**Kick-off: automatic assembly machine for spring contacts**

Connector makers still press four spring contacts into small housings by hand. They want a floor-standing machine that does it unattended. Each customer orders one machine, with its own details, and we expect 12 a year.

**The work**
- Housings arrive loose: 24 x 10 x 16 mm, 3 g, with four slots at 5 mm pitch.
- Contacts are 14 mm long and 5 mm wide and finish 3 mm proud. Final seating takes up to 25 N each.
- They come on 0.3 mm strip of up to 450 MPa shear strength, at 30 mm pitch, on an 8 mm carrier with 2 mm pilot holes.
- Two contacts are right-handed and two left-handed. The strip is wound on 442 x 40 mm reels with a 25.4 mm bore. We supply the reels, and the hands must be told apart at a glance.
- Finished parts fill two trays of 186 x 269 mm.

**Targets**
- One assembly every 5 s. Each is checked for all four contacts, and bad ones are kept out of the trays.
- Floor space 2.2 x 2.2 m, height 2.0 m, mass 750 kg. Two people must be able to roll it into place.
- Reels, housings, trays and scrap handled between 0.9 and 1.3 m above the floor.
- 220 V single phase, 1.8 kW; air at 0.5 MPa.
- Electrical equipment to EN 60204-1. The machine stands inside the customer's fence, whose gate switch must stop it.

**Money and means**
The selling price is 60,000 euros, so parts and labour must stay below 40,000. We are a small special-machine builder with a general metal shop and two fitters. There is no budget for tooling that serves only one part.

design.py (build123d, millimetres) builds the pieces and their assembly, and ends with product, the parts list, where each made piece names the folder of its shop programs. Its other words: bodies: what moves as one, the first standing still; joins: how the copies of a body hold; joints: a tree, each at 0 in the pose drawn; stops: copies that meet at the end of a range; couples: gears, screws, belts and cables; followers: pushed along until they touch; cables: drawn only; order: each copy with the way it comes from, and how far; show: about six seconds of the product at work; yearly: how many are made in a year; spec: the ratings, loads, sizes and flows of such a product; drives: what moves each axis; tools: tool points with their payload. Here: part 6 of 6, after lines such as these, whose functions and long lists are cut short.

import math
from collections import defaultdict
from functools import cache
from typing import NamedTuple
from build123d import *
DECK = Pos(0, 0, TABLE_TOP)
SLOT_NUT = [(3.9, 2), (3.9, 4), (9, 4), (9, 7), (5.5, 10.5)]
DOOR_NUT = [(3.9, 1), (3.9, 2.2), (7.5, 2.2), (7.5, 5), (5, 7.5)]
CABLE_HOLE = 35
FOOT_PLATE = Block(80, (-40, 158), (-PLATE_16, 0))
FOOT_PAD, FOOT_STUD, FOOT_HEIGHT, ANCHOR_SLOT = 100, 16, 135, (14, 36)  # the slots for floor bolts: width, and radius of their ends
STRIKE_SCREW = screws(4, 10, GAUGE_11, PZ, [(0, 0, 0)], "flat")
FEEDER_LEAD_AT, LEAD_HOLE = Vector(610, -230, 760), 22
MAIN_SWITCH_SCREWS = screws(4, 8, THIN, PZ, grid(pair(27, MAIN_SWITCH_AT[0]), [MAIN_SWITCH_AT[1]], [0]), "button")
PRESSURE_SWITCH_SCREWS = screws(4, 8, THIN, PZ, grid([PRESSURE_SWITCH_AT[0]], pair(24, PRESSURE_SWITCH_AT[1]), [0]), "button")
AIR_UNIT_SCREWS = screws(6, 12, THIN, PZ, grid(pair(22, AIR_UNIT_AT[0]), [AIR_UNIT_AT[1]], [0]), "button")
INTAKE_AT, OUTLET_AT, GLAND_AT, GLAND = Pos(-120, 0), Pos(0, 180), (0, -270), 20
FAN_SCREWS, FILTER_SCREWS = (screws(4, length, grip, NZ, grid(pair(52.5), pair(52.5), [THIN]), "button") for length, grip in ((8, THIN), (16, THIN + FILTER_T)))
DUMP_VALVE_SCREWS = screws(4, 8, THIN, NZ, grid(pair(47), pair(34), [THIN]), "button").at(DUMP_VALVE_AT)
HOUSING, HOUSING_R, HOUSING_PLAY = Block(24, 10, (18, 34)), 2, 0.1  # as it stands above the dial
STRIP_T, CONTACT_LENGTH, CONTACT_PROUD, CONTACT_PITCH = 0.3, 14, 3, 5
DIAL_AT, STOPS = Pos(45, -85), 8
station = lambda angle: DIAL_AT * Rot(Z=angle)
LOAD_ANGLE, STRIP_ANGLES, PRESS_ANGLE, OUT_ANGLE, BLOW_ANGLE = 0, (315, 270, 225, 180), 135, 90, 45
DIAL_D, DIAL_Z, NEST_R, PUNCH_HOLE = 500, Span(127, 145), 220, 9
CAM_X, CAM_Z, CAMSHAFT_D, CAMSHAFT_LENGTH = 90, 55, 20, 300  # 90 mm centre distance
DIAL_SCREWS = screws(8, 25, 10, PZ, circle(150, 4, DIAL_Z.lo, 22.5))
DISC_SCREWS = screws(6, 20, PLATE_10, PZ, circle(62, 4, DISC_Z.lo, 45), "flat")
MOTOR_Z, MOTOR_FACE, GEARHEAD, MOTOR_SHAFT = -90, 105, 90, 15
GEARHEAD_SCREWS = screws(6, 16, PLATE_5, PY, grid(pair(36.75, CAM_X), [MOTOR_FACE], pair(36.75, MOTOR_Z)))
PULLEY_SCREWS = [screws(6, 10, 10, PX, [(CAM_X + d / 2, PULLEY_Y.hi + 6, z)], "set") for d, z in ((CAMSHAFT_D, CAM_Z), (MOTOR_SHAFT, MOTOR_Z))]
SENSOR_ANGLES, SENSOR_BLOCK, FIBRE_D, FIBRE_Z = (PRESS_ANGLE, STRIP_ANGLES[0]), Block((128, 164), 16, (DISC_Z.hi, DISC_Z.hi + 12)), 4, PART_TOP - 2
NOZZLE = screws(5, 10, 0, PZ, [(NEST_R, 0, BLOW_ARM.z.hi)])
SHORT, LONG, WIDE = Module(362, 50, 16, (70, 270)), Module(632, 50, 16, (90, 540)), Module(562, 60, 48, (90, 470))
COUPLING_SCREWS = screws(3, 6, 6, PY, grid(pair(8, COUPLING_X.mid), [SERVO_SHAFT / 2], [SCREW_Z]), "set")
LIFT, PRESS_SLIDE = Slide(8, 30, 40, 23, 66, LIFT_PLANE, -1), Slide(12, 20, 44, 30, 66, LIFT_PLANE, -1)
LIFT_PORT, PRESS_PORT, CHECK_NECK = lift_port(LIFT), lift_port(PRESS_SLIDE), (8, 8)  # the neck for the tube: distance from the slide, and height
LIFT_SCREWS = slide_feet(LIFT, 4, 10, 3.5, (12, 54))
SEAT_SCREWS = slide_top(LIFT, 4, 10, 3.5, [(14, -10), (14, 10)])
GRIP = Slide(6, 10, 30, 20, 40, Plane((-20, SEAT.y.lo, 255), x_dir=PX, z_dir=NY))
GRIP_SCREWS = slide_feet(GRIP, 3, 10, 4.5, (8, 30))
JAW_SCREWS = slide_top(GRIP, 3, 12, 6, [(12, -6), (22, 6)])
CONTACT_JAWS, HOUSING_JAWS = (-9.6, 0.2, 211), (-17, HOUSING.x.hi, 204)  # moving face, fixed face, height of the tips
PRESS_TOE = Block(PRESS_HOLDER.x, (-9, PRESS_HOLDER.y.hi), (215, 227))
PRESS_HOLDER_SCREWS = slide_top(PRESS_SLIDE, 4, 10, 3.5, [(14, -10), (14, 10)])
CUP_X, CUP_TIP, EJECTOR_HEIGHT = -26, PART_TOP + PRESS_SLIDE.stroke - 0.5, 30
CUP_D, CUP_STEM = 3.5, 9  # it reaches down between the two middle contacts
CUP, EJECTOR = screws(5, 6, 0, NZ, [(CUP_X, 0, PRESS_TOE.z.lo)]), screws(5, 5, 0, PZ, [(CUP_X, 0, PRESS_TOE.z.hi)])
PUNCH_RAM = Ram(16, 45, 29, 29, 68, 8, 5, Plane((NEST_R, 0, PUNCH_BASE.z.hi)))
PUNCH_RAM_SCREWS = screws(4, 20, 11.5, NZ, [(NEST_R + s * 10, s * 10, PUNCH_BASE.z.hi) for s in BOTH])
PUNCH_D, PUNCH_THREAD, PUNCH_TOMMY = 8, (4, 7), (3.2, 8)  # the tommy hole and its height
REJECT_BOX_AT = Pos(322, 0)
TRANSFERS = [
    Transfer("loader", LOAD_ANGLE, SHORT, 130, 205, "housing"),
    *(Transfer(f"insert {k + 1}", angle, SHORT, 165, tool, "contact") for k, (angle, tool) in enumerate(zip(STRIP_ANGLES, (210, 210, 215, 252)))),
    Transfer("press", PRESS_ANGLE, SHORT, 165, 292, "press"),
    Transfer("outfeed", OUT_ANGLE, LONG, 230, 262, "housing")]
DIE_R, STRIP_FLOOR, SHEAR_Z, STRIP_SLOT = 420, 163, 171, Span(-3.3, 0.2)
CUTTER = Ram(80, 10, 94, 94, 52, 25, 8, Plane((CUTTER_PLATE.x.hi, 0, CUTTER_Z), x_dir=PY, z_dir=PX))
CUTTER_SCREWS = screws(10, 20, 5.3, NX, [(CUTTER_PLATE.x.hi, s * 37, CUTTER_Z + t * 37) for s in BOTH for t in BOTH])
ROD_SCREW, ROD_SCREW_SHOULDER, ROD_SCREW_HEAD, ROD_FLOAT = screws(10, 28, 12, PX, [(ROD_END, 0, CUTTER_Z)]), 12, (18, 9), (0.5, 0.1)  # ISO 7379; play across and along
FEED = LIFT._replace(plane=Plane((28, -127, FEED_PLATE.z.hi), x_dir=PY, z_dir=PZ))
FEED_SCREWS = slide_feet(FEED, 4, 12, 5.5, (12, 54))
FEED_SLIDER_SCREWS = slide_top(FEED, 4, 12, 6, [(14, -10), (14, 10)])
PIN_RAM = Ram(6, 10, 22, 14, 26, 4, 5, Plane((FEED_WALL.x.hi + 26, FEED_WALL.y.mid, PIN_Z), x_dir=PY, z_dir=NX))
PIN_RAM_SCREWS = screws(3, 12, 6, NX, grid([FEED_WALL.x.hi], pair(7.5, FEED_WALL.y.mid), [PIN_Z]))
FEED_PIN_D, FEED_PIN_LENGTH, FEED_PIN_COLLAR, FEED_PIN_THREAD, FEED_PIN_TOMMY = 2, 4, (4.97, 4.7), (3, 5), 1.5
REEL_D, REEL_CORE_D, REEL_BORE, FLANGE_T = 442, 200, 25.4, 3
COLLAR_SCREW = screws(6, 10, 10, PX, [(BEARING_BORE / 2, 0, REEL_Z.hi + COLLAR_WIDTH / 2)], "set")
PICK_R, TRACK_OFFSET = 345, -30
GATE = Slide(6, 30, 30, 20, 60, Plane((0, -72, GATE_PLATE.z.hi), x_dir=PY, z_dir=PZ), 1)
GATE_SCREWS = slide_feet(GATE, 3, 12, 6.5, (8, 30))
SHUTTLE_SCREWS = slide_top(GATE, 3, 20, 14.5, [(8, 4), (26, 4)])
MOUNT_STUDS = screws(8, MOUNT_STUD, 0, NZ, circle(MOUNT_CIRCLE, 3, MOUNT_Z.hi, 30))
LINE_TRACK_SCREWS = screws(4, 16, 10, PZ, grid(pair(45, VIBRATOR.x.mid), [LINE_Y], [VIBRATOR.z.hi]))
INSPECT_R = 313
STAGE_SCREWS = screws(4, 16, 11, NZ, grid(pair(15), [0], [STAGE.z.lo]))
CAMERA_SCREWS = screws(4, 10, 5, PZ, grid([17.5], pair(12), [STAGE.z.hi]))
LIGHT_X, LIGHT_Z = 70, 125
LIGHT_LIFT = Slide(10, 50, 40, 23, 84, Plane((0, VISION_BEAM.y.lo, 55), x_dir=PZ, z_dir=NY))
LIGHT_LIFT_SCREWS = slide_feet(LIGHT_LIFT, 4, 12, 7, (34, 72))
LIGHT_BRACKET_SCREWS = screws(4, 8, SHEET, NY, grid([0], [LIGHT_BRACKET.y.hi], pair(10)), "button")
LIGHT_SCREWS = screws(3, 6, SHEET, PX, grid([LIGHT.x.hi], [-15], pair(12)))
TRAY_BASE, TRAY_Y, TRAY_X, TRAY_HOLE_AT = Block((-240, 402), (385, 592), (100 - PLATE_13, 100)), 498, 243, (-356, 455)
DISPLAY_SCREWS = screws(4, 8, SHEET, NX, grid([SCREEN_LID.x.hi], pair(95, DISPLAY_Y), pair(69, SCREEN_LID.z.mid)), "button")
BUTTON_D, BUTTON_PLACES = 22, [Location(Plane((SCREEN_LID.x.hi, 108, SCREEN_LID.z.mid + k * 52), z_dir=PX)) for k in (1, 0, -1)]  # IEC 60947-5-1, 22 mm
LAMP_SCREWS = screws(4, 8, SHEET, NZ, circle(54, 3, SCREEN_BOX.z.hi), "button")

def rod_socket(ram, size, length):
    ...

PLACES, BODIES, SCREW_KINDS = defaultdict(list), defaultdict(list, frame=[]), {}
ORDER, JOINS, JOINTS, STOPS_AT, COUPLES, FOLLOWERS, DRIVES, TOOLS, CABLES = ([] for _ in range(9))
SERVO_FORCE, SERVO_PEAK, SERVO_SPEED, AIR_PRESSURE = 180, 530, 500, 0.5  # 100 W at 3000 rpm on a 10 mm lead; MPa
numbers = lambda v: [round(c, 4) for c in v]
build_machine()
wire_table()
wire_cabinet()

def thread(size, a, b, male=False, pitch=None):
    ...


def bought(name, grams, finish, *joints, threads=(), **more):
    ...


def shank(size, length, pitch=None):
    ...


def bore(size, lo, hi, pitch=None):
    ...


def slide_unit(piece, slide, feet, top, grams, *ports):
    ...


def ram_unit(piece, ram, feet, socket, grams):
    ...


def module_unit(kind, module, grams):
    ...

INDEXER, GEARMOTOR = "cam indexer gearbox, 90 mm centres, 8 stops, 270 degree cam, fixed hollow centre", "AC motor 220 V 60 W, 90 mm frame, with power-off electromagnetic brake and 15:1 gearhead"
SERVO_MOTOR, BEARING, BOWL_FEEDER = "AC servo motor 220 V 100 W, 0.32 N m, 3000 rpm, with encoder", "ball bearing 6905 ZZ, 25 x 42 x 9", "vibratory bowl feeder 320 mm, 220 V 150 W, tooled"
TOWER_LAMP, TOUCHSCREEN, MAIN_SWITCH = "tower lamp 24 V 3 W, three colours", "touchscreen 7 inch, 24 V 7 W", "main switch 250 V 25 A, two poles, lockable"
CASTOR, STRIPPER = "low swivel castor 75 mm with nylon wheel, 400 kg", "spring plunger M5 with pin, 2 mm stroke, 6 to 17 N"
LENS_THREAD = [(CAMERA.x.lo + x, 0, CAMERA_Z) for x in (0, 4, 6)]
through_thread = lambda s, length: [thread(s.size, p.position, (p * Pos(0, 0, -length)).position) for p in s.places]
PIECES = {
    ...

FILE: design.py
    **{f"Slot nut M{size}": bought(f"T-slot nut M{size}, slot 8", 15, "zinc steel", threads=bore(size, -SLOT_NUT[0][1], -SLOT_NUT[-1][1])) for size in (6, 8)},
    "Door slot nut": bought("T-slot nut M4, slot 8, for 30 mm profile", 9, "zinc steel", threads=bore(STRIKE_SCREW.size, -DOOR_NUT[0][1], -DOOR_NUT[-1][1])),
    "Levelling foot": bought("levelling foot M16, 100 mm pad", 750, "steel", threads=[thread(FOOT_STUD, (0, 0, 40), (0, 0, FOOT_HEIGHT), True)]),
    "Castor": bought(CASTOR, 280, "zinc steel"),
    "Castor fork": bought(CASTOR, 600, "zinc steel"),
    "Door pull": bought("recessed door pull, snap-in", 25, "#55555a plastic", material="PA6"),
    "Door catch": bought("double magnetic door catch, 40 N a leaf", 60, "black plastic"),
    **module_unit("Short", SHORT, 1500), **module_unit("Long", LONG, 2450), **module_unit("Wide", WIDE, 2900),
    "Servo motor": bought(SERVO_MOTOR, 400, "#303036 paint"),
    "Servo rotor": bought(SERVO_MOTOR, 100, "steel"),
    "Coupling": bought("shaft coupling 20 x 26, 8 mm bores", 18, "aluminium", threads=through_thread(COUPLING_SCREWS, COUPLING_SCREWS.length)),
    **slide_unit("Lift slide", LIFT, LIFT_SCREWS, SEAT_SCREWS, 190, LIFT_PORT),
    **slide_unit("Press slide", PRESS_SLIDE, LIFT_SCREWS, PRESS_HOLDER_SCREWS, 350, PRESS_PORT),
    "Check valve": bought("pilot-operated check valve M5 with hand release", 3.5, "#d8d8d0 aluminium", threads=shank(LIFT_PORT.size, LIFT_PORT.length)),
    **slide_unit("Grip slide", GRIP, GRIP_SCREWS, JAW_SCREWS, 80),
    **slide_unit("Feed slide", FEED, FEED_SCREWS, FEED_SLIDER_SCREWS, 190),
    **slide_unit("Escapement slide", GATE, GATE_SCREWS, SHUTTLE_SCREWS, 115),
    **slide_unit("Light slide", LIGHT_LIFT, LIGHT_LIFT_SCREWS, LIGHT_BRACKET_SCREWS.at(Pos(0, 0, LIGHT_Z)), 260),
    **ram_unit("Cutter cylinder", CUTTER, CUTTER_SCREWS, ROD_SCREW, (900, 400)),
    **ram_unit("Pin cylinder", PIN_RAM, PIN_RAM_SCREWS, rod_socket(PIN_RAM, *FEED_PIN_THREAD), (18, 3)),
    **ram_unit("Punch cylinder", PUNCH_RAM, PUNCH_RAM_SCREWS, rod_socket(PUNCH_RAM, *PUNCH_THREAD), (105, 32)),
    "Indexer": bought(INDEXER, 19000, "#707478 paint", DISC_SCREWS),
    "Indexer turret": bought(INDEXER, 6000, "steel", DIAL_SCREWS),
    "Indexer camshaft": bought(INDEXER, 2800, "steel"),
    "Gearmotor": bought(GEARMOTOR, 4600, "#c8c8c0 paint", GEARHEAD_SCREWS),
    "Gearmotor shaft": bought(GEARMOTOR, 300, "steel"),
    **{piece: bought(f"timing pulley 5M, 38 teeth, {d} mm bore", 150, "aluminium", threads=through_thread(s, s.length)) for piece, d, s in zip(("Cam pulley", "Motor pulley"), (CAMSHAFT_D, MOTOR_SHAFT), PULLEY_SCREWS)},
    "Belt": bought("timing belt 480-5M-15", 30, "black rubber", material="rubber"),
    "Cam sensor": bought("slotted photo sensor 24 V 20 mA", 10, "black plastic"),
    "Fibre head": bought("fibre sensor head M4", 1.5, "#18d828 plastic", threads=shank(FIBRE_D, 12)),
    "Blow nozzle": bought("air nozzle M5 with push-in fitting", 8, "brass", threads=shank(NOZZLE.size, NOZZLE.length)),
    "Suction cup": bought(f"suction cup {CUP_D} mm with M5 holder", 5, "black rubber", threads=shank(CUP.size, CUP.length)),
    "Vacuum ejector": bought("in-line vacuum ejector M5, 0.5 mm nozzle", 7, "#d8d8d0 plastic", threads=shank(EJECTOR.size, EJECTOR.length)),
    "Housing": bought("connector housing, four ways", 3, "#18d828 plastic", material="PBT-GF30", prop=True),
    "Bearing outer ring": bought(BEARING, 24, "steel"),
    "Bearing inner ring": bought(BEARING, 18, "steel"),
    "Collar": bought("set collar 25 x 45 x 12", 100, "steel", threads=through_thread(COLLAR_SCREW, COLLAR_SCREW.length)),
    "Bowl drive": bought(BOWL_FEEDER, 24000, "#9a9a9e paint", MOUNT_STUDS),
    "Bowl": bought(BOWL_FEEDER, 3500, "#a8a8ac steel"),
    "Linear vibrator": bought("linear feeder drive 220 V 25 W", 3800, "#6c6c6e paint", LINE_TRACK_SCREWS),
    "Camera stage": bought("manual adjusting stage 40 mm", 180, "#55555a aluminium", STAGE_SCREWS, CAMERA_SCREWS),
    **{piece: bought(f"USB camera {size} megapixels, 5 V 2 W, CS mount", 90, "#600404 paint", threads=[thread(25.4, LENS_THREAD[0], LENS_THREAD[2], pitch=0.794)]) for piece, size in (("Camera", 2), ("Small camera", 0.3))},
    "Lens": bought("telecentric lens, 1 inch thread", 160, "#c4c4c8 aluminium", threads=[thread(25.4, *LENS_THREAD[:2], True, 0.794)]),
    "Backlight": bought("LED backlight 40 x 40, 24 V 2 W", 35, "#1c9c9c plastic", LIGHT_SCREWS),
    "Servo drive": bought("servo drive 220 V 100 W, 0.9 A, peak 2.8 A", 800, "#303036 plastic"),
    "Vision computer": bought("vision computer 24 V 40 W", 1600, "#55555a aluminium"),
    "Feeder controller": bought("vibratory feeder controller 220 V 3 A", 700, "#c8c8c0 paint"),
    "Breaker": bought("circuit breaker 250 V 16 A with 30 mA residual current trip, two poles", 220, "#e8e8e8 plastic"),
    **{f"{branch} breaker": bought(f"circuit breaker 250 V {amps} A, curve C, one pole and neutral", 120, "#e8e8e8 plastic") for branch, amps in (("Servo", 10), ("Supply", 4), ("Feeder", 4))},
    "Contactor": bought("contactor 250 V 25 A, 24 V coil", 350, "#c8c8c0 plastic"),
    "Safety relay": bought("two-channel safety relay 24 V", 200, "yellow plastic"),
    "Power supply": bought("power supply 220 V to 24 V 240 W", 1000, "aluminium"),
    "Motor controller": bought("motor controller with solid-state relays for motor and brake, 220 V 60 W", 300, "#303036 plastic"),
    "Controller": bought("programmable controller 24 V 20 W, eight axes, with input and output modules", 1100, "#d8d8d0 plastic"),
    "Terminal row": bought("terminal row with earth terminals, five 24 V fuse terminals and two fibre amplifiers", 400, "#8890a0 plastic"),
    "Earth lug": bought("ring terminal M6 for the earth wire", 2, "tin", material="copper"),
    "Lock washer": bought("serrated lock washer DIN 6798 A 6.4", 0.3, "zinc steel"),
    **{piece: bought(f"cable grommet for a {hole} mm hole", grams, "black rubber", material="rubber") for piece, hole, grams in (("Table grommet", CABLE_HOLE, 4), ("Panel grommet", LEAD_HOLE, 1.5))},
    "Wall grommet": bought(f"snap-in grommet for a {CABLE_HOLE} mm hole in 3 mm sheet", 3, "black rubber", material="rubber"),
    "Shelf grommet": bought(f"sleeve grommet for a {LEAD_HOLE} mm hole", 2.5, "black rubber", material="rubber"),
    "Edge trim": bought("edge trim for 3 mm sheet, cut to length", 15, "black rubber", material="rubber"),
    "DIN rail": bought("top-hat rail 35 x 7.5", 250, "zinc steel"),
    "Wire duct": bought("wire duct 40 x 40", 250, "#8890a0 plastic"),
    "Valve manifold": bought("manifold with ten five-port solenoid valves, 24 V 2.5 W each", 2000, "#d8d8d0 aluminium"),
    "Dry manifold": bought("manifold with two three-port solenoid valves, 24 V 2.5 W each", 420, "#d8d8d0 aluminium"),
    "Dump valve": bought("three-port dump valve 1/2 inch with silencer, 24 V 4 W, exhausts when off", 750, "#d8d8d0 aluminium", DUMP_VALVE_SCREWS),
    "Air tank": bought("air tank 5 litres, 10 bar", 3200, "#3060a8 paint"),
    "Air unit": bought("filter-regulator with gauge, branch block and lubricator", 750, "#3a3a3e plastic", AIR_UNIT_SCREWS),
    "Pressure switch": bought("digital pressure switch 24 V, 1/8 inch port", 70, "#26262a plastic", PRESSURE_SWITCH_SCREWS),
    "Main switch": bought(MAIN_SWITCH, 160, "yellow plastic", MAIN_SWITCH_SCREWS),
    "Main switch knob": bought(MAIN_SWITCH, 20, "red plastic"),
    "Fan": bought("fan 120 mm, 24 V 5 W", 250, "black plastic", FILTER_SCREWS),
    "Fan filter": bought("filter guard for a 120 mm fan", 30, "black plastic"),
    "Cable gland": bought("cable gland M20", 15, "black plastic", threads=shank(GLAND, 10)),
    "Gland nut": bought("lock nut M20 x 1.5", 4, "black plastic", threads=bore(GLAND, 0, 6)),
    "Touchscreen": bought(TOUCHSCREEN, 550, "#38383c plastic", DISPLAY_SCREWS),
    "Screen glass": bought(TOUCHSCREEN, 50, "#e4e4f0 plastic"),
    **{piece: bought(name, 60, finish, threads=shank(BUTTON_D, 16)) for piece, name, finish in (
        ("Stop button", "emergency stop button 22 mm, two contacts, 24 V", "red plastic"), ("Start button", "push button 22 mm, 24 V", "green plastic"), ("Warning lamp", "warning lamp 22 mm, 24 V 0.5 W", "red plastic"))},
    "Button nut": bought("ring nut M22 x 1.5", 4, "black plastic", threads=bore(BUTTON_D, 0, 6)),
    "Lamp foot": bought(TOWER_LAMP, 80, "#f4f0dc plastic", LAMP_SCREWS),
    **{piece: bought(TOWER_LAMP, 50, finish) for piece, finish in (("Green lamp", "#10d020 plastic"), ("Yellow lamp", "#e8e010 plastic"), ("Red lamp", "#e01010 plastic"), ("Lamp cap", "#f4f0dc plastic"))},
}
PIECES["Foot plate"]["threads"] = bore(FOOT_STUD, *FOOT_PLATE.z)


def tools_at(radius):
    """The transfers' joint values that bring each tool to the radius that it is given."""
    return {t.name: radius(t) - t.tool for t in TRANSFERS}


def strips(**values):
    return {f"{name.replace('_', ' ')} {k + 1}": value for name, value in values.items() for k in range(len(STRIP_ANGLES))}


def fetch_radius(t):
    return {"loader": PICK_R, "press": NEST_R, "outfeed": NEST_R}.get(t.name, DIE_R)


def deliver_radius(t):
    """The contacts go in from the outside inward, so that an opening jaw meets none."""
    if t.head == "contact":
        return NEST_R + (1.5 - STRIP_ANGLES.index(t.angle)) * CONTACT_PITCH
    return {"loader": NEST_R, "press": NEST_R - CUP_X, "outfeed": INSPECT_R}[t.name]


APPROACH = 1  # a fixed finger comes down this far from its part, and then closes in
NEAR, FETCH, DELIVER = tools_at(lambda t: fetch_radius(t) + APPROACH * (t.head != "press")), tools_at(fetch_radius), tools_at(deliver_radius)
DISCHARGE = tools_at(lambda t: {"outfeed": TRAY_Y + 40 - DIAL_AT.position.Y, "press": REJECT_BOX_AT.position.X - CUP_X}.get(t.name, deliver_radius(t)))
DOWN = {**{f"{t.name} lift": (PRESS_SLIDE if t.head == "press" else LIFT).stroke for t in TRANSFERS}, "punch": PUNCH_RAM.stroke}
SHUT = {f"{t.name} grip": CONTACT_JAWS[1] - CONTACT_JAWS[0] - STRIP_T if t.head == "contact" else HOUSING.x.lo - HOUSING_JAWS[0] for t in TRANSFERS if t.head != "press"}
UP, OPEN = dict.fromkeys(DOWN, 0), dict.fromkeys(SHUT, 0)
SHOW = [
    {"move": strips(feed_pin=PIN_RAM.stroke), "seconds": 0.2},
    {"move": {**NEAR, **strips(feed=FEED.stroke, reel=-round(math.degrees(2 * FEED.stroke / REEL_CORE_D))), "escapement": GATE.stroke}, "seconds": 0.8},
    {"move": DOWN, "seconds": 0.3},
    {"move": FETCH, "seconds": 0.1},
    {"move": SHUT, "seconds": 0.2},
    {"move": strips(cutter=CUTTER.stroke), "seconds": 0.2},
    {"move": {**UP, **strips(feed_pin=0)}, "seconds": 0.3},  # the pilot holds the strip until the feed pin is in the next hole
    {"move": {**DELIVER, **strips(feed=0), "tray": 290, "escapement": 0}, "seconds": 1},
    {"move": {**DOWN, **strips(feed_pin=PIN_RAM.stroke), "left light": LIGHT_LIFT.stroke}, "seconds": 0.3},
    {"move": {**OPEN, **strips(cutter=0), "outfeed grip": SHUT["outfeed grip"], "left light": 0, "right light": LIGHT_LIFT.stroke}, "seconds": 0.3},
    {"move": {**UP, "right light": 0}, "seconds": 0.3},
    {"move": {**DISCHARGE, "dial": 360 / STOPS}, "seconds": 1.4},
    {"move": {"outfeed lift": LIFT.stroke}, "seconds": 0.2},
    {"move": OPEN, "seconds": 0.2},
    {"move": UP, "seconds": 0.2},
    {"move": {**tools_at(lambda t: t.tool), "tray": 0}, "seconds": 1}]

PRESS_HEAD = DECK * station(PRESS_ANGLE) * Pos(next(t.tool for t in TRANSFERS if t.head == "press") + CUP_X, 0)
FLOWS = [  # the two open air ways; all others lie in tubes and in bought units
    {"of": "air", "bar": bar, "bore": 2, **{mouth: numbers((frame * Pos(0, 0, z)).position) for mouth, z in zip(("in", "out"), heights)}} for bar, frame, heights in (
        (10 * AIR_PRESSURE, DECK * station(BLOW_ANGLE) * NOZZLE.places[0], (17, 1 - NOZZLE.length)), (0.6, PRESS_HEAD, (CUP_TIP + 1, PRESS_TOE.z.hi + EJECTOR_HEIGHT - 1)))]

# Supplies
#   220 V, 16 A, in 2.5 mm2: gland -> main switch -> breaker with residual current trip -> supply breaker, and two 25 A contactors in series -> servo breaker and feeder breaker.
#     Servo breaker, 10 A -> terminal row -> eight servo drives (0.9 A each, 2.8 A for the 50 ms of a start), each on a lead of 1 mm2.
#     Feeder breaker, 4 A -> motor controller (0.7 A), and terminal row -> two feeder controllers (0.8 A together). Supply breaker, 4 A -> 24 V supply.
#   Earth: gland -> terminal row -> the drives, and a stud each on control panel, table, switch panel, vent panel, shelf panel and the four doors.
#   24 V, 10 A: supply -> fuse terminals -> controller and sensors (2 A), vision computer (3 A), touchscreen, lamps and backlights (2 A), fans (1 A), safety relay and valves (4 A).
#   Air, 0.5 MPa: air unit -> tank with its pressure switch -> dump valve -> three manifolds -> 29 cylinders. Press and punch share a valve.
#     A check valve on each of the seven lifts shuts in the air that holds it up; pressure in the lift's other tube opens it.
#     Oil-free air leaves the air unit ahead of its lubricator -> dry manifold -> the nozzle, and the ejector over the suction cup.
#   Cooling: the filtered fan in the left wall blows into the front bay, the cover's fan through the drives; the air leaves by the panels' windows and the vent panel.
# Each servo has a power lead and an encoder lead to its own drive. The gearmotor and its brake hang on the motor controller, the bowl and the linear feeder on the feeder controllers.
# The controller has a control lead to each of these drives and controllers, to the vision computer and to each manifold.
# The stop button's two contacts work the safety relay, which drops both contactors, the dump valve and the supply of all valves. The dial's brake shuts without power.
# The tools above the table have no guard of their own: the plant's fence switch is to be wired in series with the stop button.
product = {
    "name": "Rotary assembly machine for spring contacts",
    "yearly": 12,
    "pieces": PIECES,
    "bodies": BODIES,
    "joins": JOINS,
    "joints": JOINTS,
    "stops": STOPS_AT,
    "couples": COUPLES,
    "followers": FOLLOWERS,
    "drives": DRIVES,
    "tools": TOOLS,
    "cables": CABLES,
    "order": ORDER,
    "show": SHOW,
    "spec": {"grams": 650000, "volts": 220, "watts": 1800, "flows": FLOWS},
}
